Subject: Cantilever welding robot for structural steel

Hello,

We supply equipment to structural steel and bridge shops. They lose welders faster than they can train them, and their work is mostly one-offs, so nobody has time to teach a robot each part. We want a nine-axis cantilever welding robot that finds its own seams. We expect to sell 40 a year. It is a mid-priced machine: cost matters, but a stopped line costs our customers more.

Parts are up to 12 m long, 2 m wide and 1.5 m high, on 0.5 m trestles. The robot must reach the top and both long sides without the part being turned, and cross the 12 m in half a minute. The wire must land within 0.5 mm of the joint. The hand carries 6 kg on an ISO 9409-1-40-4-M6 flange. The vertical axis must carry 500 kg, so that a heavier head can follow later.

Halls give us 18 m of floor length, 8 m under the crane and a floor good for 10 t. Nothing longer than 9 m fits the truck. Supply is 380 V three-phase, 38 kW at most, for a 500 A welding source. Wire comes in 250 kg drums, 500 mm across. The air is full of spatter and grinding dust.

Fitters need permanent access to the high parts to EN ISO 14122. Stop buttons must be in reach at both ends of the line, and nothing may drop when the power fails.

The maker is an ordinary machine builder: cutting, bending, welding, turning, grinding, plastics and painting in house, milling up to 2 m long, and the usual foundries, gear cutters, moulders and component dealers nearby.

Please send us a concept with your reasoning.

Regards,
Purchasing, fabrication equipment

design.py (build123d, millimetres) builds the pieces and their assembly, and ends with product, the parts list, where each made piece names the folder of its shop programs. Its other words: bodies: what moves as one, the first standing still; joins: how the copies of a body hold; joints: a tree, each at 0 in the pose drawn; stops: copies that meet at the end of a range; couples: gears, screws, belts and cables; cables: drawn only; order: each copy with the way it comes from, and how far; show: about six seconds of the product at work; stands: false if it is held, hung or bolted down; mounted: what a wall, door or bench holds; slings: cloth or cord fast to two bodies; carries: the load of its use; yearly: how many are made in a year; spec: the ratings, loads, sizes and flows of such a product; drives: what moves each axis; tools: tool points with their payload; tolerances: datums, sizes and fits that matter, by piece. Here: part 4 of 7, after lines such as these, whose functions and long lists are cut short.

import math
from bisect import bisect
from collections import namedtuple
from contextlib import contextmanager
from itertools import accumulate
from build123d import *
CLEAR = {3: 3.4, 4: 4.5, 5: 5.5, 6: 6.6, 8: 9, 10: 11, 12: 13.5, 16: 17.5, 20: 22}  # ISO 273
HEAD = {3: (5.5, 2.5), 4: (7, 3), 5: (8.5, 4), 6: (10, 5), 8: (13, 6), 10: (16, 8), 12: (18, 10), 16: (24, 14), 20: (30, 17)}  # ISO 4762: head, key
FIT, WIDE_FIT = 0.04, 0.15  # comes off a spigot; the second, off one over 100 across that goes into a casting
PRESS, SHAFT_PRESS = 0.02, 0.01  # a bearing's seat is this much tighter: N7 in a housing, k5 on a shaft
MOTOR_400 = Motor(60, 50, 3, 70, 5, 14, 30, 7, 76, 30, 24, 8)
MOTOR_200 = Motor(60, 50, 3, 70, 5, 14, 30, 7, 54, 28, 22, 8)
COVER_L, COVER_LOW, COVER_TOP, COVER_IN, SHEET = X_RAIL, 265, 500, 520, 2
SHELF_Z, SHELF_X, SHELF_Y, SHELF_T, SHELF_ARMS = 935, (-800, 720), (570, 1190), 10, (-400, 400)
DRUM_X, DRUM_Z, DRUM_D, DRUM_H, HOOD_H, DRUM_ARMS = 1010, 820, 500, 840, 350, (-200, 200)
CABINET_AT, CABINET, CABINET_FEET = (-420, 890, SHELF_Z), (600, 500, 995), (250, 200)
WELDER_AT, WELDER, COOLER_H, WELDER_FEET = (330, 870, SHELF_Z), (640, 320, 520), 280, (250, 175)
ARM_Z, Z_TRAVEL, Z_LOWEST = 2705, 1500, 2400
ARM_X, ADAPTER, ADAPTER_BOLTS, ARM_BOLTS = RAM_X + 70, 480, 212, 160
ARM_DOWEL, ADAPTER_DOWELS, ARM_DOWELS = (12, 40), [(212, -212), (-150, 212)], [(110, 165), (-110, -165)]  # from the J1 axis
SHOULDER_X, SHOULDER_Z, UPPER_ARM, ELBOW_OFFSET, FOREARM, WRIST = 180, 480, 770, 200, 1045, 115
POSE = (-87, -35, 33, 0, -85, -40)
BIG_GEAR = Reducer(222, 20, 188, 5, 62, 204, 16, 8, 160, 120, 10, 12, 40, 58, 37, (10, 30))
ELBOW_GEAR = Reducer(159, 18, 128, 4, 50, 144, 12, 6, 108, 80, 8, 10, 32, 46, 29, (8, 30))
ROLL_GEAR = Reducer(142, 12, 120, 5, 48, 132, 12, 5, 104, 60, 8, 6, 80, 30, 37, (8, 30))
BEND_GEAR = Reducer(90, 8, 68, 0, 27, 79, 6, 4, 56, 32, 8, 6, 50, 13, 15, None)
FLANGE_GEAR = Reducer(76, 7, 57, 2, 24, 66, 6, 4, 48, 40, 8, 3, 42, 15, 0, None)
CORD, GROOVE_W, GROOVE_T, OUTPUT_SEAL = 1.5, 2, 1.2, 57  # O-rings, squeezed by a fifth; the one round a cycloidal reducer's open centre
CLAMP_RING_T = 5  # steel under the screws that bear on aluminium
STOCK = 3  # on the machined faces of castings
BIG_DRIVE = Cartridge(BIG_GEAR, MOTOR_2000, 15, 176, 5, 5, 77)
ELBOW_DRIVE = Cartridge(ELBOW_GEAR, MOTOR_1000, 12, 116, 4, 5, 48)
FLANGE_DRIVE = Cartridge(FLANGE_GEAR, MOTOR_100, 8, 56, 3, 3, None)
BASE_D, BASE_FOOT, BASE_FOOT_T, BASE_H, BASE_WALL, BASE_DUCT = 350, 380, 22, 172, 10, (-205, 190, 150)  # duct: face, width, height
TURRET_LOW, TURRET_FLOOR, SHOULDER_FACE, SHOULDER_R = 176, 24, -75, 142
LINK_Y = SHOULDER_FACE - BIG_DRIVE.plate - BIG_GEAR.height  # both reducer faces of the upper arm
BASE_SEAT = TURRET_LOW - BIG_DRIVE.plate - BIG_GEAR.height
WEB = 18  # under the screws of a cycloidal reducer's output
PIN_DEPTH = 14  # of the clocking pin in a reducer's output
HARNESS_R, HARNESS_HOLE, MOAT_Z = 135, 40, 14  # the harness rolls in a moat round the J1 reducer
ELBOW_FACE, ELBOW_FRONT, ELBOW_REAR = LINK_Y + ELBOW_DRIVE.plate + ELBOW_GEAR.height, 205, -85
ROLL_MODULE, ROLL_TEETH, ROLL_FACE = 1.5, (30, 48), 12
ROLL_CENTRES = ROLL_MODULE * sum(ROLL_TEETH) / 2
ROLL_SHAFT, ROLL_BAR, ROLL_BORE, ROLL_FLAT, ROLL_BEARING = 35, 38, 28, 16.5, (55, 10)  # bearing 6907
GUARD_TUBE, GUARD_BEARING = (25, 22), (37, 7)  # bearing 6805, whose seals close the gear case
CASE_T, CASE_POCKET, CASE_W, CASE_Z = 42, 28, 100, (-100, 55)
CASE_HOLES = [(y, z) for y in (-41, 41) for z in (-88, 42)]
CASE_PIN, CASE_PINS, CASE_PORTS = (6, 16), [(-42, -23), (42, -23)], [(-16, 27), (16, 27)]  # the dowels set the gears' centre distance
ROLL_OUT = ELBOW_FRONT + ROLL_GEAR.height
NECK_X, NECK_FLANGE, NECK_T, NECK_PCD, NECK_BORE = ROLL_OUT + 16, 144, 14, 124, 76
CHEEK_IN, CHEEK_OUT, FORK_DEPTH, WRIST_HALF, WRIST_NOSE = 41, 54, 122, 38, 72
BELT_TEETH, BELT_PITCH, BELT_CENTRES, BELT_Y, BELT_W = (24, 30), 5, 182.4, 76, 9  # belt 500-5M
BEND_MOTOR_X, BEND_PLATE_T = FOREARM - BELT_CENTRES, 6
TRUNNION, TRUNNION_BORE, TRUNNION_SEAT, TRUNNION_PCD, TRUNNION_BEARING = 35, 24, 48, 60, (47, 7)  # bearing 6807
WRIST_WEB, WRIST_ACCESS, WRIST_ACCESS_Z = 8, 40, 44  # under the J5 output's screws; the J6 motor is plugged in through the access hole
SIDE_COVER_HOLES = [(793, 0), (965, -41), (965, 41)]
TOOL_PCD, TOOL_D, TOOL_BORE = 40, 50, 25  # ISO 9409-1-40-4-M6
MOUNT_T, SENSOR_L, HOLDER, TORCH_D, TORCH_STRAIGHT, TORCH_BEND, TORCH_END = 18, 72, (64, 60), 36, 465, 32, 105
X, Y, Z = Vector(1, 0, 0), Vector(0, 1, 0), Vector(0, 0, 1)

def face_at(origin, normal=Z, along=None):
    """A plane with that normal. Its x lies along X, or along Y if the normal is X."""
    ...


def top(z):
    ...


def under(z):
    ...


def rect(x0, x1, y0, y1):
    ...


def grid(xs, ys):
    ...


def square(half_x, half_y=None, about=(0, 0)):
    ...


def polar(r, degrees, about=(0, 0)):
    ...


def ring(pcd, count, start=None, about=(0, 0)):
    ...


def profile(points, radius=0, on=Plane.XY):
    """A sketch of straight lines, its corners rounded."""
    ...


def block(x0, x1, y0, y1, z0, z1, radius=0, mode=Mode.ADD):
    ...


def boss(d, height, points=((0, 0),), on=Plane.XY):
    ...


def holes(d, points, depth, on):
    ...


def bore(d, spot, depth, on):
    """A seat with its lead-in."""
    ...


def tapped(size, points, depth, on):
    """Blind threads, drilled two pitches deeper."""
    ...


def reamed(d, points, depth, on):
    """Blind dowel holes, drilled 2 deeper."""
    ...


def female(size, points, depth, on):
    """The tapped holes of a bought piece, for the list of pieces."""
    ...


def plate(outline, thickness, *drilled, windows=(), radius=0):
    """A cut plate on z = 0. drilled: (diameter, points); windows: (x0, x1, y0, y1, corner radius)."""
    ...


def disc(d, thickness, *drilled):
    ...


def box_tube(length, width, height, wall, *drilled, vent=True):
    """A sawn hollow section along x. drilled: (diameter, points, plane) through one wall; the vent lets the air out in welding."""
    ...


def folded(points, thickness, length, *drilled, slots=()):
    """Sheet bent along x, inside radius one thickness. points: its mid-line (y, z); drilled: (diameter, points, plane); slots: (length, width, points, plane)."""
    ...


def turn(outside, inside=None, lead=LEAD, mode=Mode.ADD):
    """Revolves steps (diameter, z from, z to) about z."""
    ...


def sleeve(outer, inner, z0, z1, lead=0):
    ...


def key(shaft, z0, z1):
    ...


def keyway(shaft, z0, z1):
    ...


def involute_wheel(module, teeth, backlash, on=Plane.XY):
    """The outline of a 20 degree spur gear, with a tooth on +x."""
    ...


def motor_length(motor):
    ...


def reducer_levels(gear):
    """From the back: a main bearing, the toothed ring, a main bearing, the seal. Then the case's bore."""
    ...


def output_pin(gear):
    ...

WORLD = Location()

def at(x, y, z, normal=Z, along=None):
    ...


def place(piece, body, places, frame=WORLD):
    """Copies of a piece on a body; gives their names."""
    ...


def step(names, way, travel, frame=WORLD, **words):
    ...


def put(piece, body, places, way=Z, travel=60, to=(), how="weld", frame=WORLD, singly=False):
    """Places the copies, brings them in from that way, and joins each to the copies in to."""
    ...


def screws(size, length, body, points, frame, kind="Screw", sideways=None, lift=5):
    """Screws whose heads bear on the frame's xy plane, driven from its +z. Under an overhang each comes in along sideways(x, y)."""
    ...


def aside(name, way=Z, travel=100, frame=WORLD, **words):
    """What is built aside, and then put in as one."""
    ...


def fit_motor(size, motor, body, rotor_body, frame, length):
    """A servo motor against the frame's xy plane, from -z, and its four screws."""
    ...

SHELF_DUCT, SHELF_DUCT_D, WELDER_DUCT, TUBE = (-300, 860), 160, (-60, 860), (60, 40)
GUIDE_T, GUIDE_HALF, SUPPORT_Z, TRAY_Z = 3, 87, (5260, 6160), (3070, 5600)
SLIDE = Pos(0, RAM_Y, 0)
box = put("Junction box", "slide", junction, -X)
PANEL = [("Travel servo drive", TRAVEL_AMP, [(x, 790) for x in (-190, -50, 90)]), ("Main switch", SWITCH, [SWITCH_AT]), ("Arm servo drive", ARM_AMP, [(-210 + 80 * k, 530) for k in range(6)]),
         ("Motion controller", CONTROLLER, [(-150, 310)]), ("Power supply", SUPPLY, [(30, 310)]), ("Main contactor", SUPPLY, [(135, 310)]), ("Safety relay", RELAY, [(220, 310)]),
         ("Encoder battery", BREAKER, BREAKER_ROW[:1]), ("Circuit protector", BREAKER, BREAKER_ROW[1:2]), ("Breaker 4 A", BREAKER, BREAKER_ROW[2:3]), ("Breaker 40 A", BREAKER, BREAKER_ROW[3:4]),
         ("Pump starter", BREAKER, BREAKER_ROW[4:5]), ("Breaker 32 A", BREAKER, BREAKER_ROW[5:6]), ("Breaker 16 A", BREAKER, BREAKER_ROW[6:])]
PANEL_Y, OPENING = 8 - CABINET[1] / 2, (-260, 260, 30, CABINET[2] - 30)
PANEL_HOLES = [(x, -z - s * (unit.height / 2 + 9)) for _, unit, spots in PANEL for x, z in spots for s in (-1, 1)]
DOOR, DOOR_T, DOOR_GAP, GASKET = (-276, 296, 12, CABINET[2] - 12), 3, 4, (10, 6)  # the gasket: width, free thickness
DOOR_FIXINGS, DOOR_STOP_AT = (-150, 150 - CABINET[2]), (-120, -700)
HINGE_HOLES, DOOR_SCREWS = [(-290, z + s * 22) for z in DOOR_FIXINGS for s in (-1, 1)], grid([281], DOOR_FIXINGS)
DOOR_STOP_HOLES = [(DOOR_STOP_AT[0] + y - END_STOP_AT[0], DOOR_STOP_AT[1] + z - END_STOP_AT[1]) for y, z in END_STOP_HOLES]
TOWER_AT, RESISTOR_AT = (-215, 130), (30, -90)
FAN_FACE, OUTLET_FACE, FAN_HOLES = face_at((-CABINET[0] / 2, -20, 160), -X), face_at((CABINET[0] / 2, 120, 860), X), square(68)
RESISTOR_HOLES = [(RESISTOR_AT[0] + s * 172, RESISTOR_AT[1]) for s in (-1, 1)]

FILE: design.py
def make_wire_drum():
    with BuildPart() as drum:
        turn([(DRUM_D + 6, 0, 25), (DRUM_D, 25, DRUM_H - 25), (DRUM_D + 6, DRUM_H - 25, DRUM_H)], [(0, 0, 10), (DRUM_D - 190, 10, 600), (DRUM_D - 10, 600, DRUM_H)], 0)
    return drum.part


def make_drum_hood():
    with BuildPart() as hood:
        r = DRUM_D / 2 + 4
        revolve(profile([(r, -25), (r + 3, -25), (r + 3, 12), (32, HOOD_H - 15), (32, HOOD_H), (7, HOOD_H), (7, HOOD_H - 17), (29, HOOD_H - 17), (r - 8, 14), (r - 8, 0), (r, 0)], on=Plane.XZ), Axis.Z)
    return hood.part


cabinet = Pos(CABINET_AT)
box = put("Cabinet", "carriage", cabinet, Y, 600)
screws(10, 16, "carriage", square(*CABINET_FEET), cabinet * Pos(0, 0, 4))
put("Cabinet entry seal", "carriage", Pos(*SHELF_DUCT, SHELF_Z + 4), Z, 25, box, "press")
PANEL_FRAME, DOOR_FRAME = cabinet * at(0, PANEL_Y, 0, Y), cabinet * at(0, CABINET[1] / 2 + DOOR_GAP, 0, Y)
for name, _, spots in PANEL:
    put(name, "carriage", [Pos(x, -z) for x, z in spots], Z, 520, frame=PANEL_FRAME)
screws(5, 8, "carriage", PANEL_HOLES, PANEL_FRAME * Pos(0, 0, 3))
for name, face in (("Filter fan", FAN_FACE), ("Outlet filter", OUTLET_FACE)):
    put(name, "carriage", WORLD, travel=70, frame=cabinet * Location(face))
    screws(4, 10, "carriage", FAN_HOLES, cabinet * Location(face.offset(4)))
with aside("cabinet door", Y, 60):
    door = put("Cabinet door", "carriage", DOOR_FRAME)
    put("Door gasket", "carriage", DOOR_FRAME, -Y, 20, door, "glue")
    put("Stop button box", "carriage", Pos(*DOOR_STOP_AT, DOOR_T), frame=DOOR_FRAME)
    screws(6, 12, "carriage", DOOR_STOP_HOLES, DOOR_FRAME * Pos(0, 0, DOOR_T + 4), "Button screw")
screws(6, 10, "carriage", HINGE_HOLES, DOOR_FRAME * Pos(0, 0, DOOR_T - DOOR_GAP), "Button screw")
screws(6, 16, "carriage", DOOR_SCREWS, DOOR_FRAME * Pos(0, 0, DOOR_T))
put("Signal tower", "carriage", cabinet * Pos(*TOWER_AT, CABINET[2]))
put("Resistor box", "carriage", cabinet * Pos(*RESISTOR_AT, CABINET[2]))
screws(6, 10, "carriage", RESISTOR_HOLES, cabinet * Pos(0, 0, CABINET[2] + 3), "Button screw")
put("Water cooler", "carriage", Pos(WELDER_AT))

screws(8, 20, "carriage", square(*WELDER_FEET), Pos(WELDER_AT) * Pos(0, 0, 10))
put("Welding power source", "carriage", Pos(WELDER_AT) * Pos(0, 0, COOLER_H))
screws(8, 20, "carriage", square(WELDER_FEET[0], 146), Pos(WELDER_AT) * Pos(0, 0, COOLER_H + 10))
drum = put("Wire drum", "carriage", Pos(DRUM_X, 0, DRUM_Z), Z, 90, to=["Drum shelf-1"], how="rests")
put("Drum hood", "carriage", Pos(DRUM_X, 0, DRUM_Z + DRUM_H), Z, 30, to=drum, how="rests")


# ================================================================ sculpted bodies
def section(x, y0, y1, z0, z1, n, mid, slope, side):
    """The outline across X at x: y0 to y1 wide at height mid, z0 to z1 high. n: 2 an ellipse, 3 full, 6 nearly square; (above, below) if they differ. Both halves lean in from mid by slope, the draft."""
    y, half, edges = (y0 + y1) / 2, (y1 - y0) / 2, []
    for high, power in zip((z1 - mid, z0 - mid), n if isinstance(n, tuple) else (n, n)):
        if abs(high) < 1e-6:
            edges.append(Edge.make_line((x, y1, mid), (x, y0, mid)))
            continue
        lean = min(slope * abs(high), 0.6 * half)
        turns = [k * math.pi / 400 for k in range(401)]
        rise = [abs(math.sin(t)) ** (2 / power) if 0 < k < 400 else 0 for k, t in enumerate(turns)]
        fine = [Vector(x, y + (half - lean * r) * math.copysign(abs(math.cos(t)) ** (2 / power), math.cos(t)), mid + high * r) for t, r in zip(turns, rise)]
        run = [0, *accumulate((b - a).length for a, b in zip(fine, fine[1:]))]
        spots = [(bisect(run, s := run[-1] * k / 12) - 1, s) for k in range(1, 12)]
        points = [fine[0], *(fine[i] + (fine[i + 1] - fine[i]) * ((s - run[i]) / (run[i + 1] - run[i])) for i, s in spots), fine[-1]]
        ways = [Vector(0, -lean, way * high).normalized() * (run[-1] / 12) for way in (1, -1)]
        edges.append(Edge.make_spline(points, ways, parameters=list(range(13)), scale=False))
    return Wire([edges[side < 0], Edge.make_line((x, y0, mid), (x, y1, mid))] if side else edges)


def rounded(s, depth, how):
    """Rows that close the end s over depth: a "dome", a barrel about "y" or "z" (which narrows at its tip, for draft), or "flat" with an edge of that radius."""
    x, y0, y1, z0, z1, n, mid = s
    y, out = (y0 + y1) / 2, []
    for f in (0.12, 0.2, 0.3, 0.4, 0.5, 0.6, 0.7, 0.8, 0.87, 0.93, 0.97, 0.99, 1):
        fy, fz = {"dome": (f, f), "y": (1, f), "z": (f, 1 - (1 - f) ** 4 * 1.3), "flat": (1, 1)}[how]
        edge = abs(depth) * (1 - f) * (how == "flat")
        out.append((x + depth * (1 - math.sqrt(1 - f * f)), y + (y0 - y) * fy + edge, y + (y1 - y) * fy - edge, mid + (z0 - mid) * fz + edge, mid + (z1 - mid) * fz - edge, n, mid))
    return out


def even(rows):
    """Rows at even steps, on curves that pass through the given ones and never overshoot them: a loft through uneven sections bulges."""
    flat = [(*r[:5], *(r[5] if isinstance(r[5], tuple) else (r[5], r[5])), r[6]) for r in rows]
    steps = [math.hypot(b[0] - a[0], max(abs(v - u) for u, v in zip(a[1:5], b[1:5]))) for a, b in zip(flat, flat[1:])]
    rates = [[(v - u) / h for u, v in zip(a, b)] for a, b, h in zip(flat, flat[1:], steps)]
    slopes = [rates[0], *([2 * p * q / (p + q) if p * q > 0 else 0 for p, q in zip(a, b)] for a, b in zip(rates, rates[1:])), rates[-1]]
    out, count = [], min(max(round(sum(steps) / 15), 20), 40)
    for i in range(count):
        s, k = i * sum(steps) / (count - 1), 0
        while k < len(steps) - 1 and s > steps[k]:
            s, k = s - steps[k], k + 1
        t, h = s / steps[k], steps[k]
        r = [(1 + 2 * t) * (1 - t) ** 2 * a + t * (1 - t) ** 2 * h * p + t * t * (3 - 2 * t) * b + t * t * (t - 1) * h * q for a, b, p, q in zip(flat[k], flat[k + 1], slopes[k], slopes[k + 1])]
        out.append((*r[:5], (r[5], r[6]), r[7]))
    return out


def laid(rows, wall, start, end, past):
    rows = [(*r[:5], r[5] if len(r) > 5 else 2.5, r[6] if len(r) > 6 else (r[3] + r[4]) / 2) for r in rows]
    if wall:
        slope = lambda k, i: (rows[min(k + 1, len(rows) - 1)][i] - rows[max(k - 1, 0)][i]) / (rows[min(k + 1, len(rows) - 1)][0] - rows[max(k - 1, 0)][0])
        rows = [(r[0], *(r[i] + wall * math.hypot(1, slope(k, i)) * (1 if i % 2 else -1) for i in range(1, 5)), *r[5:]) for k, r in enumerate(rows)]
    for way, how in ((1, start), (-1, end)):
        first, rest = (rows[0], rows[1:]) if way > 0 else (rows[-1], rows[-2::-1])
        first = (first[0] + way * (wall if how else -past * bool(wall)), *first[1:])
        rows = ((rounded(first, way * max(how[0] - wall, 1), how[1]) if how else [first]) + rest)[::way]
    return even(rows)


def lofted(rows, wall=0.0, start=None, end=None, side=0, past=1.0, draft=1.5, at=Plane.XY):
    """A smooth solid along X through rows (x, y0, y1, z0, z1, n, mid); n and mid may be left off; mid = z0 (a flat bottom) is for solid bodies with square or dome ends only.
    start, end: (depth, "dome", "y", "z" or "flat") closes that end inside the first or last x, round or with an edge radius, and the next row lies further in than depth; None cuts it square and leaves it open.
    With wall: the room inside, which runs past an open end. side: 1 or -1 gives only what lies above or below mid; a room then reaches 1 past it, so that a half shell is the one less the other. at: where X, Y and Z lie."""
    rows = [(*r[:6], r[6] - side * bool(wall)) for r in laid(rows, wall, start, end, past)]
    near = [(rows[max(k - 1, 0)], rows[min(k + 1, len(rows) - 1)]) for k in range(len(rows))]
    steep = [min(math.hypot(1, max(abs(b[1] - a[1]), abs(b[2] - a[2])) / (b[0] - a[0])), 4) for a, b in near]
    return Solid.make_loft([at * section(*r, math.tan(math.radians(draft)) * s, side) for r, s in zip(rows, steep)])


def drum(outline, on):
    """A solid of revolution about the plane's z, from points (r, z)."""
    return on.location * Solid.revolve(Face(Wire.make_polygon([(r, 0, z) for r, z in [(0, outline[0][1]), *outline, (0, outline[-1][1])]], close=True)), 360, Axis.Z)


def roofed(solid, z0, z1, on, reach=200):
    """Gives draft to the two end faces of a drum that lies in the parting. The plane's z is the drum's axis and its x the pull."""
    fall = reach * math.tan(math.radians(1.2))
    outline = [(0, z0), (reach, z0 + fall), (reach, z1 - fall), (0, z1), (-reach, z1 - fall), (-reach, z0 + fall)]
    return solid & on.location * Solid.extrude(Face(Wire.make_polygon([(x, -reach, z) for x, z in outline], close=True)), Y * 2 * reach)


def drafted(x0, x1, y0, y1, levels, radius, on=Plane.XY):
    """A rounded block through levels (z, inset)."""
    return Solid.make_loft([(on * Pos((x0 + x1) / 2, (y0 + y1) / 2, z) * Wire.make_rect(x1 - x0 - 2 * inset, y1 - y0 - 2 * inset).fillet_2d(radius - inset, Wire.make_rect(x1 - x0 - 2 * inset, y1 - y0 - 2 * inset).vertices())) for z, inset in levels], ruled=True)


# ================================================================ arm castings. Each gives its outer body and its cores
SHOULDER = face_at((SHOULDER_X, 0, SHOULDER_Z), Y)
HUBS = ((0, 124, 104, -218, BIG_GEAR), (UPPER_ARM, 100, 80, -208, ELBOW_GEAR))  # place, outer and inner radius, outer face, reducer
BOX_HOLES, BOX_Z, BASE_ENTRY_Z = square(82, 55), 76, 50
CLAMP_Z, CLAMP_Y, VENT_Z = 205, LINK_Y + 5, 575
ARM_SLOTS, ARM_SLOT, ARM_SLOT_DEPTHS, ARM_BACK = (300, 590), (90, 36), (24, 36), -240  # where the harness enters and leaves the upper arm
UPPER_ARM_DRAINS, FOREARM_DRAINS, DRAIN = (155, 652), (450, 745), 6.6  # the castings are screwed down by these
TURRET_EXIT_Z, ELBOW_ENTRY = 250, (60, 200)
TURRET_NOTCH = (30, 385)  # x and z: the J1 motor is lifted out through it
CLAMP_HOLES = (-26, 26)
TURRET_HOLDER, UPPER_ARM_HOLDERS, UPPER_ARM_HOLDER_Y, FOREARM_HOLDERS = (-171, 189), (240, 490), -246, ((470, 130), (640, -62))  # the hose holders' seats: (y, z); z and y; (x, z)
TURRET_ROWS = [(TURRET_LOW - 2 * STOCK, -175, 175, -175, 175, 2, 0), (215, -174, 182, -170, 173, 2, 0), (265, -164, 212, -146, 162, 2.2, 0), (325, -144, 254, -112, 144, 2.5, 0),
               (390, -118, 288, -88, 120, 2.8, 0), (440, -86, 300, -70, 92, 3, 0), (474, -36, 300, -60, 64, 3, 0), (505, 56, 296, -50, 30, 3, 0)]
UPPER_ARM_ROWS = [(0, -208, -160, -100, 100, 3.5, 0), (95, -211, -158, -100, 100, 4, 0), (180, -228, -156, -88, 88, 4, 0), (280, -236, -156, -80, 80, 4, 0), (430, -238, -156, -75, 75, 4, 0),
                  (560, -230, -156, -74, 74, 4, 0), (640, -212, -157, -76, 76, 4, 0), (695, -202, -159, -78, 78, 4, 0), (UPPER_ARM, -199, -160, -74, 74, 3.5, 0)]
ELBOW_ROWS = [(0, -72, 96, -68, 22, 3, 0), (60, -74, 128, -72, 38, 3, 0), (125, -74, 168, -74, 66, 3, 0), (165, -72, 188, -72, 72, 3, 0), (ELBOW_OFFSET + 10, -70, 190, -60, 60, 3, 0)]
FOREARM_ROWS = [(NECK_X + 6, -50, 50, -50, 50, 2, 0), (330, -50, 52, -50, 50, 2, 0), (380, -60, 82, -60, 60, 2.4, 0), (435, -66, 116, -74, 74, 3, 0), (510, -58, 120, -77, 77, 3.5, 0),
                (660, -52, 96, -70, 70, 4.5, 0), (790, -60, 76, -59, 59, 7, 0), (900, -66, 68, -58, 58, 7, 0), (FOREARM - 10, -66, 66, -58, 58, 7, 0), (FOREARM + 66, -66, 66, -58, 58, 7, 0)]
FOREARM_ROOM = [(NECK_X + 4, -40, 40, -40, 40, 2, 0), (330, -43, 44, -43, 43, 2, 0), (380, -53, 72, -53, 53, 2.4, 0), (435, -59, 108, -67, 67, 3, 0), (510, -51, 113, -70, 70, 3.5, 0),
                (660, -45, 89, -62, 62, 4.5, 0), (760, -50, 72, -45, 45, 6, 0), (840, -55, 63, -44, 44, 6, 0), (FOREARM - FORK_DEPTH - 9, -58, 60, -44, 44, 6, 0)]
WRIST_ROWS = [(-50, -50, 50, -41, 41, 6, 0), (6, -50, 50, -41, 41, 6, 0), (40, -45, 45, -41, 41, 4, 0), (60, -41, 41, -41, 41, 2.4, 0), (WRIST_NOSE + STOCK, -40, 40, -40, 40, 2, 0)]
ALONG_Z, ALONG_X = Plane((0, 0, 0), x_dir=Z, z_dir=Y), Plane((0, 0, 0), x_dir=X, z_dir=-Y)
SIDE_FLAT_X, NECK_SEAT = 765, 112
BEND_PLATE_HOLES = square(50, 24, (BEND_MOTOR_X, 0))


def base_casting():
    r, half, (face, width, high), deck = BASE_D / 2, BASE_FOOT / 2, BASE_DUCT, BASE_SEAT - WEB
    outer = drum([(r + 3, -STOCK), (r - 1, BASE_H + STOCK)], Plane.XY).fuse(drafted(-half, half, -half, half, [(-STOCK, 0), (BASE_FOOT_T + 2, 1)], 30), drafted(face - 4.5, -100, -width / 2 - 3, width / 2 + 3, [(-STOCK, 0), (high, 3)], 12))
    island = drum([(107, MOAT_Z - 1), (102, MOAT_Z + 4), (100, BASE_SEAT + 8)], Plane.XY)
    cup = drum([(r - BASE_WALL - 9, MOAT_Z), (r - BASE_WALL - 4, MOAT_Z + 5), (r - BASE_WALL - 1, BASE_H + 10)], Plane.XY) - island
    return outer - cup, [drum([(89, -35), (91, -STOCK), (89, deck - 8), (83, deck - 2)], Plane.XY)]


def make_arm_base():
    outer, cores = base_casting()
    rear = face_at((BASE_DUCT[0], 0, BOX_Z), -X)
    with BuildPart() as base:
        add(outer.cut(*cores))
        split(bisect_by=top(0))
        split(bisect_by=top(BASE_H), keep=Keep.BOTTOM)
        split(bisect_by=rear, keep=Keep.BOTTOM)
        holes(204, [(0, 0)], 4, top(BASE_SEAT + 9))
        bore(BIG_GEAR.out, (0, 0), 5, top(BASE_SEAT + 5))
        holes(146, [(0, 0)], 4, top(BASE_SEAT - WEB))
        holes(CLEAR[BIG_GEAR.out_screw], ring(BIG_GEAR.out_pcd, BIG_GEAR.out_count), WEB, top(BASE_SEAT))
        holes(32, square(ARM_BOLTS), 3, top(BASE_FOOT_T + 3))
        holes(CLEAR[16], square(ARM_BOLTS), BASE_FOOT_T, top(BASE_FOOT_T))
        holes(OUTPUT_SEAL + 2 * CORD, [(0, 0)], GROOVE_T, top(BASE_SEAT))
        holes(BIG_GEAR.pin[0], output_pin(BIG_GEAR), WEB, top(BASE_SEAT))
        holes(ARM_DOWEL[0], ARM_DOWELS, BASE_FOOT_T + 3, top(BASE_FOOT_T + 3))
        holes(HARNESS_HOLE, [(0, BOX_Z - BASE_ENTRY_Z)], 50, rear)
        tapped(6, BOX_HOLES, 14, rear)
    return base.part


def turret_casting():
    r, floor, inner = SHOULDER_R, TURRET_LOW + TURRET_FLOOR, SHOULDER_FACE + 23
    barrel = drum([(r - 14, SHOULDER_FACE - STOCK), (r - 2, SHOULDER_FACE + 9), (r, 0), (r - 1.5, 42), (r - 4, 50), (r - 9, 54)], SHOULDER)
    well = drum([(83, -115), (85, inner - 12), (85.5, inner), (r - 22, inner), (r - 16, inner + 6), (r - 15, 0), (r - 16.5, 54), (r - 20, 190)], SHOULDER)
    room = lofted(TURRET_ROWS[:-1], BASE_WALL + 1, past=0, at=ALONG_Z).split(top(floor)) - drum([(r + 4, -190), (r - 6, inner)], SHOULDER)
    motor_way = drum([(83, TURRET_LOW - 50), (85, TURRET_LOW), (85.5, floor + 4), (90, floor + 8), (90, floor + 20)], Plane.XY)
    notch = drafted(TURRET_NOTCH[1], 540, -150, TURRET_NOTCH[0], [(-105, 2.5), (0, 0), (135, 3.2)], 25, ALONG_Z)
    return roofed(lofted(TURRET_ROWS, at=ALONG_Z), TURRET_LOW - 5.5, 520, Plane((0, 0, 0), x_dir=Y, z_dir=Z), 320).fuse(barrel), [room.fuse(well, motor_way, notch)]


def make_turret():
    outer, cores = turret_casting()
    foot, side = under(TURRET_LOW), face_at((SHOULDER_X, SHOULDER_FACE, SHOULDER_Z), -Y)
    with BuildPart() as turret:
        add(outer.cut(*cores))
        split(bisect_by=top(TURRET_LOW))
        holes(2 * SHOULDER_R + 4, [(0, 0)], 60, side.offset(60))
        for on, depth in ((foot, TURRET_FLOOR + 9), (side, 25)):
            bore(BIG_DRIVE.bore, (0, 0), depth, on)
            tapped(BIG_GEAR.screw, ring(BIG_GEAR.pcd, BIG_GEAR.count), 18, on)
        holes(HARNESS_HOLE, [(-HARNESS_R, 0)], TURRET_FLOOR + 1, foot)
        holes(HARNESS_HOLE, [(0, 0)], 50, face_at((-BASE_D / 2 - 5, 0, TURRET_EXIT_Z), -X))
        seat = face_at((0, *TURRET_HOLDER), -Y)
        holes(20, [(0, 0)], 8, seat.offset(8))
        tapped(8, [(0, 0)], 14, seat)
    return turret.part


def upper_arm_casting():
    outer, room = lofted(UPPER_ARM_ROWS, at=Plane((0, 0, 0), x_dir=Z, z_dir=-X)), lofted(UPPER_ARM_ROWS, 7.5, past=0, at=Plane((0, 0, 0), x_dir=Z, z_dir=-X))
    near, web = LINK_Y + 5, LINK_Y - WEB - 2
    for z, r, inner, face, _ in HUBS:
        on = face_at((0, 0, z), Y)
        outer = outer.fuse(roofed(drum([(r - 12, face - 5), (r - 3, face + 2), (r, face + 14), (r, near - 8), (r - 6, near + 4.5)], on), face - 4.5, near + 4, on))
        room = room.cut(drum([(r + 2, web), (r + 8, near + 20)], on), drum([(r + 10, face - 40), (r + 2, face + 14)], on))
        room = room.fuse(roofed(drum([(inner, face - 50), (inner, web - 4), (inner - 4, web)], on), face - 45, web + 10, on))
    pad = drafted(CLAMP_Z - 17, CLAMP_Z + 17, CLAMP_Y - 15, CLAMP_Y + STOCK, [(-38, 1.5), (0, 0), (38, 1.5)], 4, Plane((0, 0, 0), x_dir=Z, z_dir=-X))
    bosses = [roofed(drum([(15, UPPER_ARM_HOLDER_Y - STOCK - 1), (17, -230)], on), UPPER_ARM_HOLDER_Y - STOCK, -220, on) for on in (face_at((0, 0, z), Y) for z in UPPER_ARM_HOLDERS)]
    return outer.fuse(pad, *bosses), [room]


def make_upper_arm():
    outer, cores = upper_arm_casting()
    with BuildPart() as link:
        add(outer.cut(*cores))
        split(bisect_by=face_at((0, LINK_Y + 5, 0), -Y))
        for z, r, inner, face, gear in HUBS:
            seat, lid = face_at((0, LINK_Y, z), Y), face_at((0, face, z), -Y)
            bore(gear.out, (0, 0), 5, seat.offset(5))
            holes(2 * inner - 12, [(0, 0)], 5, seat.offset(-WEB))
            holes(CLEAR[gear.out_screw], ring(gear.out_pcd, gear.out_count), WEB, seat)
            holes(gear.pin[0], output_pin(gear), WEB, seat)
            holes(OUTPUT_SEAL + 2 * CORD, [(0, 0)], GROOVE_T, seat)
            holes(2 * r, [(0, 0)], 30, lid.offset(30))
            tapped(5, ring(inner + r - 6, 4), 9, lid)
        inside = face_at((0, CLAMP_Y, 0), Y)
        tapped(5, grid(CLAMP_HOLES, [-CLAMP_Z]), 8, inside)
        holes(30, [(0, -VENT_Z)], 22, inside)
        holes(DRAIN, [(0, -z) for z in UPPER_ARM_DRAINS], 100, inside)
        back = face_at((0, UPPER_ARM_HOLDER_Y, 0), -Y)
        holes(34, grid([0], UPPER_ARM_HOLDERS), 6, back.offset(6))
        holes(8, grid([0], UPPER_ARM_HOLDERS), 24, back)
        for z, y, way, depth in zip(ARM_SLOTS, (CLAMP_Y, ARM_BACK), (Y, -Y), ARM_SLOT_DEPTHS):
            with BuildSketch(face_at((0, y, z), way)):
                SlotOverall(*ARM_SLOT, rotation=90)
            extrude(amount=-depth, mode=Mode.SUBTRACT)
    return link.part


def elbow_casting():
    hip, axis = face_at((0, 0, 0), Y), Plane((0, 0, ELBOW_OFFSET), x_dir=Y, z_dir=X)
    inner = ELBOW_FACE + 20
    hub = drum([(96, ELBOW_FACE - STOCK), (114, ELBOW_FACE + 14), (117, 0), (116, 30), (113, 38), (109, 41)], hip)
    barrel = roofed(drum([(62, ELBOW_REAR - 6), (80, ELBOW_REAR + 14), (88, 0), (88, 110), (74.5, ELBOW_FRONT - 22), (72.5, ELBOW_FRONT + 6)], axis), ELBOW_REAR - 4, ELBOW_FRONT + 4, axis)
    pad = drafted(ELBOW_REAR - 3.5, ELBOW_REAR + 20, ELBOW_OFFSET + CASE_Z[0] - 2, ELBOW_OFFSET + CASE_Z[1] + 2, [(-CASE_W / 2 - 2, 1.2), (0, 0), (CASE_W / 2 + 2, 1.2)], 5, ALONG_X)
    well = drum([(54, -125), (55, inner - 8), (55.2, inner), (96, inner), (104, inner + 8), (106, 0), (105, 41), (103, 110)], hip)
    tunnel = drum([(60, ELBOW_REAR + 19), (73, ELBOW_REAR + 30), (79, 0), (79, 110), (67, ELBOW_FRONT - 26), (63, ELBOW_FRONT - 19), (57, ELBOW_FRONT - 17), (57, ELBOW_FRONT + 40), (0.1, ELBOW_FRONT + 42)], axis)
    room = lofted(ELBOW_ROWS[:-1], 8, past=0, at=ALONG_Z).cut(drum([(118, -130), (110, inner)], hip))
    return lofted(ELBOW_ROWS, at=ALONG_Z).fuse(hub, barrel, pad), [room.fuse(well, tunnel).cut(pad)]


def make_elbow_housing():
    outer, cores = elbow_casting()
    side, front, rear = face_at((0, ELBOW_FACE, 0), -Y), face_at((ELBOW_FRONT, 0, ELBOW_OFFSET), X), face_at((ELBOW_REAR, 0, ELBOW_OFFSET), -X, -Y)
    with BuildPart() as housing:
        add(outer.cut(*cores))
        split(bisect_by=front, keep=Keep.BOTTOM)
        holes(240, [(0, 0)], 20, side.offset(20))
        holes(HARNESS_HOLE, [(0, 0)], 26, face_at((ELBOW_ENTRY[0], ELBOW_FACE, ELBOW_ENTRY[1]), -Y))
        block(ELBOW_REAR - 20, ELBOW_REAR, -80, 80, ELBOW_OFFSET + CASE_Z[0] - 10, ELBOW_OFFSET + 90, mode=Mode.SUBTRACT)
        bore(ELBOW_DRIVE.bore, (0, 0), 22, side)
        tapped(ELBOW_GEAR.screw, ring(ELBOW_GEAR.pcd, ELBOW_GEAR.count), 14, side)
        bore(ROLL_GEAR.barrel, (0, 0), 19, front)
        tapped(ROLL_GEAR.screw, ring(ROLL_GEAR.pcd, ROLL_GEAR.count), 12, front)
        bore(ROLL_BEARING[0] - PRESS, (0, 0), ROLL_BEARING[1], rear)
        holes(ROLL_BEARING[0] - 5, [(0, 0)], 23, rear)
        tapped(6, CASE_HOLES, 13, rear)
        reamed(CASE_PIN[0], CASE_PINS, CASE_PIN[1] / 2 + 1, rear)
    return housing.part


def forearm_casting():
    axis = Plane((0, 0, 0), x_dir=Y, z_dir=X)
    flange = drum([(0.1, NECK_X - STOCK - 2), (NECK_FLANGE / 2, NECK_X - STOCK + 1), (NECK_FLANGE / 2, NECK_X + NECK_T + 1.5), (55, NECK_X + NECK_T + 5), (48, NECK_X + NECK_T + 11)], axis)
    neck = drum([(0.1, NECK_X - 52), (35, NECK_X - 50), (35, NECK_X + 30)], axis)
    window = drafted(BEND_MOTOR_X - 43, BEND_MOTOR_X + 36, -36, 36, [(-90, 2), (0, 0), (90, 2)], 8, ALONG_X)
    fork = drafted(FOREARM - FORK_DEPTH, FOREARM + 110, -100, 100, [(-CHEEK_IN, 4), (4 - CHEEK_IN, 1), (0, 0), (CHEEK_IN - 4, 1), (CHEEK_IN, 4)], 8, ALONG_X)
    bosses = [roofed(drum([(16, -16), (13, 1)], on), -30, 0, on) for on in (face_at((x, 0, z), math.copysign(1, z) * Z, Y) for x, z in FOREARM_HOLDERS)]
    return lofted(FOREARM_ROWS, end=(66, "z"), draft=3, at=ALONG_X).fuse(flange, *bosses), [lofted(FOREARM_ROOM, at=ALONG_X).fuse(neck, window), fork]


def make_forearm():
    outer, cores = forearm_casting()
    neck, belt_side, cable_side = face_at((NECK_X, 0, 0), -X), face_at((0, CHEEK_OUT, 0), Y), face_at((0, -CHEEK_OUT, 0), -Y)
    wall = CHEEK_OUT - CHEEK_IN + 1
    with BuildPart() as forearm:
        add(outer.cut(*cores))
        split(bisect_by=neck, keep=Keep.BOTTOM)
        bore(NECK_BORE, (0, 0), 12, neck)
        add(Location(neck) * sleeve(NECK_FLANGE + 10, NECK_SEAT, -NECK_T - 6, -NECK_T), mode=Mode.SUBTRACT)
        holes(CLEAR[6], ring(NECK_PCD, 8), NECK_T, neck)
        holes(DRAIN, grid(FOREARM_DRAINS, [0]), 200, belt_side.offset(40))
        for on in (belt_side, cable_side):
            extrude(profile(rect(SIDE_FLAT_X, FOREARM + 80, -100, 100), on=on), 20, dir=on.z_dir, mode=Mode.SUBTRACT)
            holes(4, SIDE_COVER_HOLES, wall, on)
        bore(BEND_GEAR.barrel, (FOREARM, 0), wall, belt_side)
        holes(BEND_GEAR.screw, ring(BEND_GEAR.pcd, BEND_GEAR.count, about=(FOREARM, 0)), wall, belt_side)
        holes(5, BEND_PLATE_HOLES, wall, belt_side)
        bore(TRUNNION_SEAT, (FOREARM, 0), wall, cable_side)
        holes(4, ring(TRUNNION_PCD, 4, about=(FOREARM, 0)), wall, cable_side)
        for x, z in FOREARM_HOLDERS:
            holes(8, [(0, 0)], 24, face_at((x, 0, z), math.copysign(1, z) * Z))
    return forearm.part


def wrist_casting():
    axis = Plane((0, 0, 0), x_dir=Y, z_dir=X)
    outer = roofed(lofted(WRIST_ROWS, start=(50, "z"), draft=3.5, at=ALONG_X), -60, WRIST_NOSE + STOCK - 0.5, axis)
    hollow = drum([(37, -24), (42, -19), (42, 19), (37, 24)], face_at((0, 0, 0), Y))
    return outer, [drafted(-23, 23, -31, 31, [(0, 0), (45, 0), (WRIST_NOSE - 8, 3)], 10, axis).fuse(hollow, drum([(25.5, WRIST_NOSE - 9), (25.5, WRIST_NOSE + 70), (0.1, WRIST_NOSE + 71)], axis))]


def make_wrist_housing():
    outer, cores = wrist_casting()
    nose, driven, idle = face_at((WRIST_NOSE, 0, 0), X), face_at((0, WRIST_HALF, 0), Y), face_at((0, -WRIST_HALF, 0), -Y)
    with BuildPart() as wrist:
        add(outer.cut(*cores))
        for on in (nose, driven, idle):
            split(bisect_by=on, keep=Keep.BOTTOM)
        bore(FLANGE_DRIVE.bore, (0, 0), 10, nose)
        tapped(FLANGE_GEAR.screw, ring(FLANGE_GEAR.pcd, FLANGE_GEAR.count), 12, nose)
        bore(BEND_GEAR.out, (0, 0), 3, driven)
        holes(CLEAR[BEND_GEAR.out_screw], ring(BEND_GEAR.out_pcd, BEND_GEAR.out_count), 3 + WRIST_WEB, driven)
        bore(TRUNNION_BEARING[0] - PRESS, (0, 0), TRUNNION_BEARING[1], idle)
        holes(TRUNNION_BEARING[0] - 4, [(0, 0)], 2 * WRIST_HALF - 3 - WRIST_WEB, idle)
        holes(WRIST_ACCESS + 6, [(0, 0)], 10, top(WRIST_ACCESS_Z + 10))
        holes(WRIST_ACCESS, [(0, 0)], 14, top(WRIST_ACCESS_Z))
    return wrist.part


# ================================================================ arm: turned, milled and cut pieces
def motor_plate_steps(drive):
    """A plate that closes a grease room has a step for an O-ring in each face."""
    gear, pilot, floor = drive.gear, drive.motor.pilot, drive.plate - drive.gear.spigot - 1
    outside = [(drive.bore - (WIDE_FIT if drive.bore > 100 else FIT), -drive.spigot, 0), (gear.d, 0, drive.plate)]
    if not drive.port:
        return outside, [(pilot, -drive.spigot, floor), (gear.barrel, floor, drive.plate)]
    low, high = GROOVE_T - drive.spigot, drive.plate - GROOVE_T
    return outside, [(pilot + 2 * GROOVE_W, -drive.spigot, low), (pilot, low, floor), (gear.barrel, floor, high), (gear.barrel + 2 * GROOVE_W, high, drive.plate)]


def grease_ports(drive):
    return ring(2 * drive.port, 2, 0) if drive.port else []


def motor_plate(drive):
    """Thread lock seals the screws whose holes reach the grease."""
    with BuildPart() as part:
        turn(*motor_plate_steps(drive))
        holes(CLEAR[drive.gear.screw], ring(drive.gear.pcd, drive.gear.count), drive.plate, top(drive.plate))
        holes(drive.motor.screw, ring(drive.motor.pcd, 4), drive.spigot + drive.plate, under(-drive.spigot))
        if drive.port:
            holes(6, grease_ports(drive), drive.spigot + drive.plate, under(-drive.spigot))
    return part.part


def clamp_ring(gear):
    """It spreads the screws' preload over the casting."""
    return disc(gear.out_pcd + HEAD[gear.out_screw][0] + 8, CLAMP_RING_T, (gear.out_pcd - HEAD[gear.out_screw][0] - 8, [(0, 0)]), (CLEAR[gear.out_screw], ring(gear.out_pcd, gear.out_count)))


def make_shoulder_clamp_ring():
    return clamp_ring(BIG_GEAR)


def make_elbow_clamp_ring():
    return clamp_ring(ELBOW_GEAR)


def make_large_motor_plate():
    return motor_plate(BIG_DRIVE)


def make_elbow_motor_plate():
    return motor_plate(ELBOW_DRIVE)


def make_wrist_motor_plate():
    return motor_plate(FLANGE_DRIVE)


def hub_cover(index):
    _, r, inner, *_ = HUBS[index]
    return disc(2 * r - 12, GUIDE_T, (CLEAR[5], ring(inner + r - 6, 4)))


def make_shoulder_cover():
    return hub_cover(0)


def make_elbow_cover():
    return hub_cover(1)


HARNESS, CLAMP_SQUEEZE = 24, 2  # the eight leads of J3 to J6, in a rubber wrap
CLAMP_LINE = [(-36, 1), (-HARNESS / 2 - 1, 1), *((s * (HARNESS / 2 + 1), HARNESS + 1 - CLAMP_SQUEEZE) for s in (-1, 1)), (HARNESS / 2 + 1, 1), (36, 1)]


def make_harness_clamp():
    return folded(CLAMP_LINE, SHEET, 26, (CLEAR[5], grid([13], CLAMP_HOLES), top(SHEET)))


BOX_L, BOX_FLANGE_T, BOARD_HOLES, BOARD_LIFT = 170, 6, square(30, 17, (0, -22)), 8
SOCKET_Y, SOCKET_WINDOW, SOCKET_PITCH, PANEL_T = 28, (108, 35), (130, 32), 5  # heavy-duty connector size 24B
SOCKET_HOLES = square(SOCKET_PITCH[0] / 2, SOCKET_PITCH[1] / 2, (0, SOCKET_Y))


def box_flange(hole):
    return plate(rect(-92, 92, -70, 70), BOX_FLANGE_T, (hole, BOX_HOLES), windows=[(-62, 62, -52, 52, 6)], radius=6)


def make_connector_box():
    return box_tube(BOX_L, 140, 120, 4, vent=False)


def make_connector_box_foot():
    return box_flange(CLEAR[6])


def make_connector_box_rim():
    return box_flange(6)


def make_connector_panel():
    w, h = (size / 2 for size in SOCKET_WINDOW)
    return plate(rect(-92, 92, -70, 70), PANEL_T, (CLEAR[6], BOX_HOLES), (4, SOCKET_HOLES), (CLEAR[3], BOARD_HOLES), windows=[(-w, w, SOCKET_Y - h, SOCKET_Y + h, 2)], radius=6)


def make_arm_connector():
    with BuildPart() as plug:
        block(-70, 70, -21.5, 21.5, 0, 6, 4)
        block(-60, 60, -21.5, 21.5, 6, 90, 8)
        block(-52, 52, -16.5, 16.5, -20, 0, 2)
        boss(40, 20, on=top(90))
        holes(CLEAR[4], square(SOCKET_PITCH[0] / 2, SOCKET_PITCH[1] / 2), 6, top(6))
    return plug.part


def make_standoff():
    with BuildPart() as post:
        with BuildSketch():
            RegularPolygon(2.75, 6, major_radius=False)
            Circle(1.5, mode=Mode.SUBTRACT)
        extrude(amount=BOARD_LIFT + 4)
    return post.part


BOARD = (70, 44)


def make_encoder_battery_board():
    return plate(rect(-BOARD[0] / 2, BOARD[0] / 2, -BOARD[1] / 2, BOARD[1] / 2), 1.6, (3.2, square(30, 17)), (2.6, [(-22.25, 6), (24.25, -6)]))


SHAFT_ENDS = (ELBOW_REAR - 26, ELBOW_FRONT + ROLL_GEAR.cup - 1)
SHAFT_STEPS = [(ROLL_SHAFT + SHAFT_PRESS, SHAFT_ENDS[0], ELBOW_REAR + ROLL_BEARING[1]), (ROLL_BAR, ELBOW_REAR + ROLL_BEARING[1], ELBOW_FRONT - 6), (ROLL_SHAFT - 0.02, ELBOW_FRONT - 6, SHAFT_ENDS[1])], [(ROLL_BORE, *SHAFT_ENDS)]
SHAFT_FLATS = ((ELBOW_REAR - 13, ELBOW_REAR - 1), (ELBOW_FRONT + 4, SHAFT_ENDS[1]))
ROLL_WHEEL_STEPS = [(ROLL_MODULE * (ROLL_TEETH[1] + 2), 0, ROLL_FACE), (48, ROLL_FACE, 22), (40, 22, 24)], [(ROLL_SHAFT - PRESS, 0, 24)]
ROLL_PINION_STEPS = [(ROLL_MODULE * (ROLL_TEETH[0] + 2), 0, ROLL_FACE), (30, ROLL_FACE, 24)], [(MOTOR_400.shaft + 0.02, 0, 24)]
ROLL_BACKLASH, GUARD_TUBE_L = 0.08, NECK_X + 4 - ELBOW_REAR + CASE_T
NECK_STEPS = [(NECK_FLANGE, ROLL_OUT - 4, NECK_X), (NECK_BORE - FIT, NECK_X, NECK_X + 4)], [(ROLL_GEAR.out, ROLL_OUT - 4, ROLL_OUT), (GUARD_TUBE[0] + FIT, ROLL_OUT, NECK_X + 4)]
TRUNNION_STEPS = [(TRUNNION + SHAFT_PRESS, 0, TRUNNION_BEARING[1]), (TRUNNION + 3, TRUNNION_BEARING[1], 10), (TRUNNION_SEAT - FIT, 10, 23), (TRUNNION_PCD + 12, 23, 28)], [(TRUNNION_BORE, 0, 28)]
TOOL_STEPS = [(TOOL_D + 6, -14, -7), (TOOL_D, -7, 0)], [(FLANGE_GEAR.out, -14, -11), (TOOL_BORE, -11, 0)]
MOUNT_PCD, MOUNT_SINK, PIN_HOLE = 72, 10, 6.1
MOUNT_STEPS = [(TOOL_BORE - FIT, -4, 0), (MOUNT_PCD + 12, 0, MOUNT_T)], [(12, -4, MOUNT_T)]
FEEDER_AT, FEEDER_PLATE_T, FEEDER_PLATE_HOLES = (ELBOW_REAR - 120, -35), 12, [(ELBOW_REAR - CASE_T / 2, z) for z in (-55, 24)]
FEEDER_HOLES = square(55, 98, FEEDER_AT)
HOLDER_HOLES, CAMERA_PLATE_HOLES = ring(56, 4), [(-10, 45), (10, 45)]
SEAM_CAMERA_HOLES, CAMERA_PLATE_T = [(-30, 140), (30, 140)], 6


def make_roll_shaft():
    with BuildPart() as shaft:
        turn(*SHAFT_STEPS)
        for z0, z1 in SHAFT_FLATS:
            block(ROLL_FLAT, ROLL_BAR, -15, 15, z0, z1, mode=Mode.SUBTRACT)
    return shaft.part

def spur_gear(steps, teeth, shaft=None):
    with BuildPart() as gear:
        turn(*steps)
        with BuildPart(mode=Mode.INTERSECT):
            extrude(involute_wheel(ROLL_MODULE, teeth, ROLL_BACKLASH), ROLL_FACE, dir=Z)
            boss(steps[0][1][0], 24)
        if shaft:
            keyway(shaft, 0, 24)
        holes(4, [(0, 0)], steps[0][1][0] / 2, face_at(((-1 if shaft else 1) * steps[0][1][0] / 2, 0, 17), -X if shaft else X))
    return gear.part


def make_roll_wheel():
    return spur_gear(ROLL_WHEEL_STEPS, ROLL_TEETH[1])


def make_roll_pinion():
    return spur_gear(ROLL_PINION_STEPS, ROLL_TEETH[0], MOTOR_400.shaft)


CASE_ROOMS = ((0, 80), (-ROLL_CENTRES, 56))


def make_roll_gear_case():
    """It lies on the elbow with z = 0, on liquid gasket, and the motor stands on its top."""
    with BuildPart() as case:
        block(-CASE_W / 2, CASE_W / 2, *CASE_Z, 0, CASE_T, 9)
        for y, d in CASE_ROOMS:
            holes(d, [(0, y)], CASE_POCKET, top(CASE_POCKET))
        holes(MOTOR_400.pilot + 2 * GROOVE_W, [(0, -ROLL_CENTRES)], GROOVE_T, top(CASE_T))
        bore(MOTOR_400.pilot, (0, -ROLL_CENTRES), CASE_T, top(CASE_T - GROOVE_T))
        bore(GUARD_BEARING[0] - PRESS, (0, 0), GUARD_BEARING[1], top(CASE_T))
        holes(GUARD_BEARING[0] - 4, [(0, 0)], CASE_T, top(CASE_T))
        holes(6, CASE_PORTS, CASE_T, top(CASE_T))
        reamed(PIN_HOLE, [(x, -y) for x, y in CASE_PINS], CASE_PIN[1] / 2 + 1, under(0))
        holes(CLEAR[6], CASE_HOLES, CASE_T, top(CASE_T))
        tapped(MOTOR_400.screw, ring(MOTOR_400.pcd, 4, about=(0, -ROLL_CENTRES)), 10, top(CASE_T))
        tapped(6, [(z, CASE_T / 2) for _, z in FEEDER_PLATE_HOLES], 12, face_at((-CASE_W / 2, 0, CASE_T), -X))
    return case.part


def make_cable_guard_tube():
    with BuildPart() as tube:
        with BuildSketch(Plane.YZ):
            Circle((GUARD_TUBE[0] - FIT) / 2)
            Circle(GUARD_TUBE[1] / 2, mode=Mode.SUBTRACT)
        extrude(amount=GUARD_TUBE_L)
    return tube.part


def make_roll_flange():
    with BuildPart() as flange:
        turn(*NECK_STEPS)
        holes(CLEAR[ROLL_GEAR.out_screw], ring(ROLL_GEAR.out_pcd, ROLL_GEAR.out_count), 20, top(NECK_X + 4))
        holes(6, ring(NECK_PCD, 8), 20, top(NECK_X))
        holes(ROLL_GEAR.pin[0], output_pin(ROLL_GEAR), 20, top(NECK_X + 4))
    return flange.part


def make_bend_motor_plate():
    return plate(rect(-58, 58, -36, 36), BEND_PLATE_T, (MOTOR_200.pilot + 0.4, [(0, 0)]), (MOTOR_200.screw, ring(MOTOR_200.pcd, 4)), (CLEAR[5] + 1, [(x - BEND_MOTOR_X, z) for x, z in BEND_PLATE_HOLES]), radius=8)


def make_trunnion():
    with BuildPart() as pin:
        turn(*TRUNNION_STEPS)
        holes(CLEAR[4], ring(TRUNNION_PCD, 4), 5, top(28))
    return pin.part


def cover_body(inset):
    levels = [(z - inset, rear, shrink) for z, rear, shrink in ((0, 770, 0), (12, 779, 0.5), (24, 796, 2.5), (33, 820, 7), (38, 846, 15))]
    outline = lambda z, rear, shrink: Pos((rear + inset + FOREARM + 55 - shrink - inset) / 2, 0, z) * SlotOverall(FOREARM + 55 - shrink - rear - 2 * inset, 2 * (55 - shrink - inset)).wire()
    return Solid.make_loft([outline(*level) for level in levels])


def make_forearm_side_cover():
    outer, room = cover_body(0), cover_body(2.5)
    with BuildPart() as cover:
        add(outer)
        add(room.cut(*(Pos(*p, -5) * Solid.make_cylinder(7, 50) for p in SIDE_COVER_HOLES)), mode=Mode.SUBTRACT)
        holes(CLEAR[4], SIDE_COVER_HOLES, 6, top(6))
        holes(8.5, SIDE_COVER_HOLES, 40, top(46))
    return cover.part


def make_tool_flange():
    """ISO 9409-1-40-4-M6."""
    with BuildPart() as flange:
        turn(*TOOL_STEPS)
        holes(6, [*ring(TOOL_PCD, 4), (TOOL_PCD / 2, 0)], 11, top(0))
        holes(CLEAR[3], ring(FLANGE_GEAR.out_pcd, FLANGE_GEAR.out_count), 11, top(0))
        holes(6.2, ring(FLANGE_GEAR.out_pcd, FLANGE_GEAR.out_count), 4, top(0))
    return flange.part


def make_torch_mount():
    """It insulates the torch from the arm: the screws of its two sides stay 4 mm clear of the other side's metal."""
    with BuildPart() as mount:
        turn(*MOUNT_STEPS)
        holes(CLEAR[6], ring(TOOL_PCD, 4), MOUNT_T, top(MOUNT_T))
        holes(11, ring(TOOL_PCD, 4), MOUNT_SINK, top(MOUNT_T))
        holes(PIN_HOLE, [(TOOL_PCD / 2, 0)], MOUNT_T, top(MOUNT_T))
        holes(5, ring(MOUNT_PCD, 4, 0), MOUNT_T, top(MOUNT_T))
    return mount.part


def make_torch_holder():
    with BuildPart() as holder:
        half, high = HOLDER[0] / 2, HOLDER[1]
        block(-half, half, -half, half, 0, high, 6)
        bore(TORCH_D, (0, 0), high, top(high))
        holes(CLEAR[5], HOLDER_HOLES, high, top(high))
        holes(8, [(0, 18), (0, 42)], half, face_at((half, 0, 0), X))
        tapped(5, CAMERA_PLATE_HOLES, 12, face_at((0, -half, 0), -Y))
    return holder.part


def make_camera_bracket():
    return plate([(-30, 30), (30, 30), (42, 90), (42, 160), (-42, 160), (-42, 90)], CAMERA_PLATE_T, (CLEAR[5], CAMERA_PLATE_HOLES + SEAM_CAMERA_HOLES), radius=6)


def make_feeder_bracket():
    """It insulates the feeder from the arm."""
    x, z = FEEDER_AT
    return plate(rect(x - 75, ELBOW_REAR - 4, z - 112, z + 112), FEEDER_PLATE_T, (CLEAR[6], FEEDER_PLATE_HOLES), (6, FEEDER_HOLES), radius=12)


# ================================================================ arm: bought pieces
def make_wire_feeder():
    with BuildPart() as feeder:
        block(-70, 70, -110, 110, 0, 6, 8)
        block(-80, 80, -85, 85, 6, 112, 14)
        block(-45, 45, -40, 50, 109, 112, 8, Mode.SUBTRACT)
        boss(36, 8, [(-20, 5), (20, 5)], top(108))
        boss(26, 45, [(0, -55)], face_at((-80, 0, 0), -X))
        boss(30, 20, [(0, 55)], face_at((80, 0, 0), X))
        holes(CLEAR[6], square(55, 98), 6, top(6))
    return feeder.part


def make_collision_sensor():
    with BuildPart() as sensor:
        turn([(MOUNT_PCD + 12, 0, 8), (60, 8, 32), *((d, 32 + 8 * k + a, 32 + 8 * k + b) for k in range(3) for d, a, b in ((50, 0, 4), (58, 4, 8))), (HOLDER[0], 56, SENSOR_L)], lead=0)
        holes(CLEAR[5], ring(MOUNT_PCD, 4, 0), 8, top(8))
        holes(5, HOLDER_HOLES, 14, top(SENSOR_L))
    return sensor.part


def make_torch():
    """Its body stands on z = 0; the neck bends toward +y, and a flat for the set screws clocks it."""
    with BuildPart() as torch:
        turn([(TORCH_D - FIT, 0, HOLDER[1]), (44, HOLDER[1], 150), (30, 150, 175)], lead=0)
        boss(30, 55, on=face_at((0, 0, 95), Y))
        block(TORCH_D / 2 - 1, TORCH_D, -10, 10, 8, HOLDER[1] - 8, mode=Mode.SUBTRACT)
        with BuildLine() as neck:
            FilletPolyline((0, 0, 170), (0, 0, TORCH_STRAIGHT), (0, *polar(TORCH_END - 50, 90 - TORCH_BEND, (0, TORCH_STRAIGHT))), radius=90)
        with BuildSketch(top(170)):
            Circle(10)
        sweep(path=neck.wire())
        add(drum([(13, TORCH_END - 55), (13, TORCH_END - 18), (9, TORCH_END), (1.5, TORCH_END), (1.5, TORCH_END + 16)], face_at((0, 0, TORCH_STRAIGHT), (0, *polar(1, 90 - TORCH_BEND)))))
    return torch.part


def make_seam_camera():
    with BuildPart() as camera:
        block(-45, 45, 68, 168, 0, 105, 8)
        holes(26, [(0, -30), (0, -75)], 3, face_at((0, 168, 0), Y))
        holes(5, SEAM_CAMERA_HOLES, 10, top(10))
    return camera.part


def pulley_d(teeth):
    return teeth * BELT_PITCH / math.pi - 1.14


def make_pulley(teeth):
    """HTD 5M, keyed, with a set screw in its hub."""
    with BuildPart() as pulley:
        turn([(26, -14, -6), (pulley_d(teeth) + 4, -6, -5), (pulley_d(teeth), -5, 5), (pulley_d(teeth) + 4, 5, 6)], [(MOTOR_200.shaft, -14, 6)], 0)
        holes(3, ring(pulley_d(teeth) - 1.2, teeth), 10, top(5))
        keyway(MOTOR_200.shaft, -14, 6)
        holes(4, [(0, 0)], 13, face_at((-13, 0, -10), -X))
    return pulley.part


def make_belt():
    small, large = (pulley_d(teeth) / 2 for teeth in BELT_TEETH)
    wrap = math.degrees(math.asin((large - small) / BELT_CENTRES))
    with BuildPart() as belt:
        for back, mode in ((1.7, Mode.ADD), (0, Mode.SUBTRACT)):
            a, b = ([polar(r + back, s * (90 + wrap), (x, 0)) for s in (1, -1)] for r, x in ((small, 0), (large, BELT_CENTRES)))
            with BuildSketch() as outline:
                with BuildLine():
                    ThreePointArc(a[0], (-small - back, 0), a[1])
                    Line(a[1], b[1])
                    ThreePointArc(b[1], (BELT_CENTRES + large + back, 0), b[0])
                    Line(b[0], a[0])
                make_face()
            extrude(outline.sketch, BELT_W / 2, both=True, mode=mode)
    return belt.part


def make_roll_wave_generator():
    with BuildPart() as hub:
        add(sleeve(ROLL_GEAR.hub, ROLL_SHAFT, 2.1 - ROLL_GEAR.spigot, ROLL_GEAR.cup - 0.1))
        block(ROLL_FLAT, ROLL_SHAFT / 2 + 1, -7, 7, 5, ROLL_GEAR.cup - 0.1)
    return hub.part


def make_bend_wave_generator():
    with BuildPart() as hub:
        end = CHEEK_OUT + BEND_GEAR.flange - BELT_Y - 7
        turn([(MOTOR_200.shaft, end, 2.1), (BEND_GEAR.hub, 2.1, BEND_GEAR.cup - 0.1)], lead=0)
        key(MOTOR_200.shaft, end + 1, -3)
    return hub.part


def make_access_cap():
    with BuildPart() as cap:
        turn([(WRIST_ACCESS + 0.6, -3, 0), (WRIST_ACCESS + 5, 0, 2.5)])
    return cap.part


def reducer_threads(gear):
    return female(gear.out_screw, ring(gear.out_pcd, gear.out_count), 2 * gear.out_screw + 1, top(gear.height))


# ================================================================ arm: the joints, from the base out
BASE = SLIDE * at(ARM_X, 0, ARM_Z, -Z, -X)
TURRET = BASE * Rot(0, 0, POSE[0])
UPPER = TURRET * Pos(SHOULDER_X, 0, SHOULDER_Z) * Rot(0, POSE[1], 0)
ELBOW = UPPER * Pos(0, 0, UPPER_ARM) * Rot(0, POSE[2], 0)
ROLL_AXIS = ELBOW * Pos(0, 0, ELBOW_OFFSET)
FORE = ROLL_AXIS * Rot(POSE[3], 0, 0)
HAND = FORE * Pos(FOREARM, 0, 0) * Rot(0, POSE[4], 0)
TOOL = HAND * at(WRIST, 0, 0, X) * Rot(0, 0, POSE[5])
TORCH = TOOL * Pos(0, 0, MOUNT_T + SENSOR_L)


def fit_reducer(joint, name, gear, held, turned, rotor, frame, output_frame, way=Z, input_frame=None):
    """All parts of a reducer go in as one. The pin that clocks its link is pressed in first, on the bench, with the output's back on an anvil."""
    (low, _, b, *_), _ = reducer_levels(gear)
    fixed_parts = [*place(f"{name} reducer case", held, frame), *place(f"{name} reducer bearing", held, [frame * Pos(0, 0, z) for z in (low, b)]), *place(f"{name} reducer seal", held, frame)]
    output = place(f"{name} reducer output", turned, output_frame)
    parts = [*fixed_parts, *output, *place(f"{name} reducer input", rotor, input_frame or frame)]
    if not gear.pin:
        return step(parts, way, 70, frame)
    with aside(f"{joint} reducer", way, 70, frame):
        step(parts, way, 0)
        put(f"Diamond pin {gear.pin[0]}x{gear.pin[1]}", turned, [Pos(*p, gear.height - PIN_DEPTH) for p in output_pin(gear)], Z, 20, output, "press", output_frame)


def fit_o_ring(inside, body, frame):
    """In a step under the frame's xy plane."""
    put(f"O-ring {inside}x{CORD}", body, Pos(0, 0, -GROOVE_T / 2), Z, 10, frame=frame)


def fit_grease_ports(body, spots, frame):
    put("Grease nipple", body, Pos(*spots[0]), Z, 12, frame=frame)
    put("Grease plug", body, Pos(*spots[1]), Z, 15, frame=frame)


def fit_cartridge(joint, name, plate_name, size, drive, held, turned, frame, output_frame, motor_screw, case_screw):
    """Motor, plate and reducer are joined on the bench, and go into the casting's face at frame."""
    with aside(f"{joint} drive", Z, motor_length(drive.motor) + 20, frame):
        put(plate_name, held, frame)
        if drive.port:
            fit_o_ring(drive.motor.pilot, held, frame * Location(under(-drive.spigot)))
            fit_o_ring(drive.gear.barrel, held, frame * Pos(0, 0, drive.plate))
            fit_grease_ports(held, grease_ports(drive), frame * Location(under(-drive.spigot)))
        fit_motor(size, drive.motor, held, f"{joint} rotor", frame * Pos(0, 0, -drive.spigot), motor_screw)
        fit_reducer(joint, name, drive.gear, held, turned, f"{joint} rotor", frame * Pos(0, 0, drive.plate), output_frame)
    screws(drive.gear.screw, case_screw, held, ring(drive.gear.pcd, drive.gear.count), frame * Pos(0, 0, drive.plate + drive.gear.flange))


def output_screws(gear, length, body, output_frame, web, washer=None, reach=5):
    """Fixes a link's web to a reducer's output."""
    frame = output_frame * Pos(0, 0, gear.height + web)
    if washer:
        put(washer, body, WORLD, frame=frame)
    screws(gear.out_screw, length, body, ring(gear.out_pcd, gear.out_count), frame * Pos(0, 0, CLAMP_RING_T * bool(washer)), lift=reach)


J1_FRAME, J2_FRAME, J3_FRAME = TURRET * at(0, 0, TURRET_LOW, -Z, -X), TURRET * at(SHOULDER_X, SHOULDER_FACE, SHOULDER_Z, -Y, -X), ELBOW * at(0, ELBOW_FACE, 0, -Y)
J4_MOTOR = ROLL_AXIS * at(ELBOW_REAR - CASE_T, 0, -ROLL_CENTRES, X, -Y)
J5_MOTOR, J6_FRAME = FORE * at(BEND_MOTOR_X, CHEEK_OUT, 0, Y, -Z), HAND * at(WRIST_NOSE, 0, 0, X)
FOOT = BASE * Rot(0, 0, 90)
CONNECTOR_BOX = FOOT * at(BASE_DUCT[0], 0, BOX_Z, -X)
BOX_PANEL = CONNECTOR_BOX * Pos(0, 0, BOX_L + 2 * BOX_FLANGE_T) * Rot(0, 0, 180)
BOARD_FRAME = BOX_PANEL * Pos(0, -22, -BOARD_LIFT - 4) * Location(under(0))
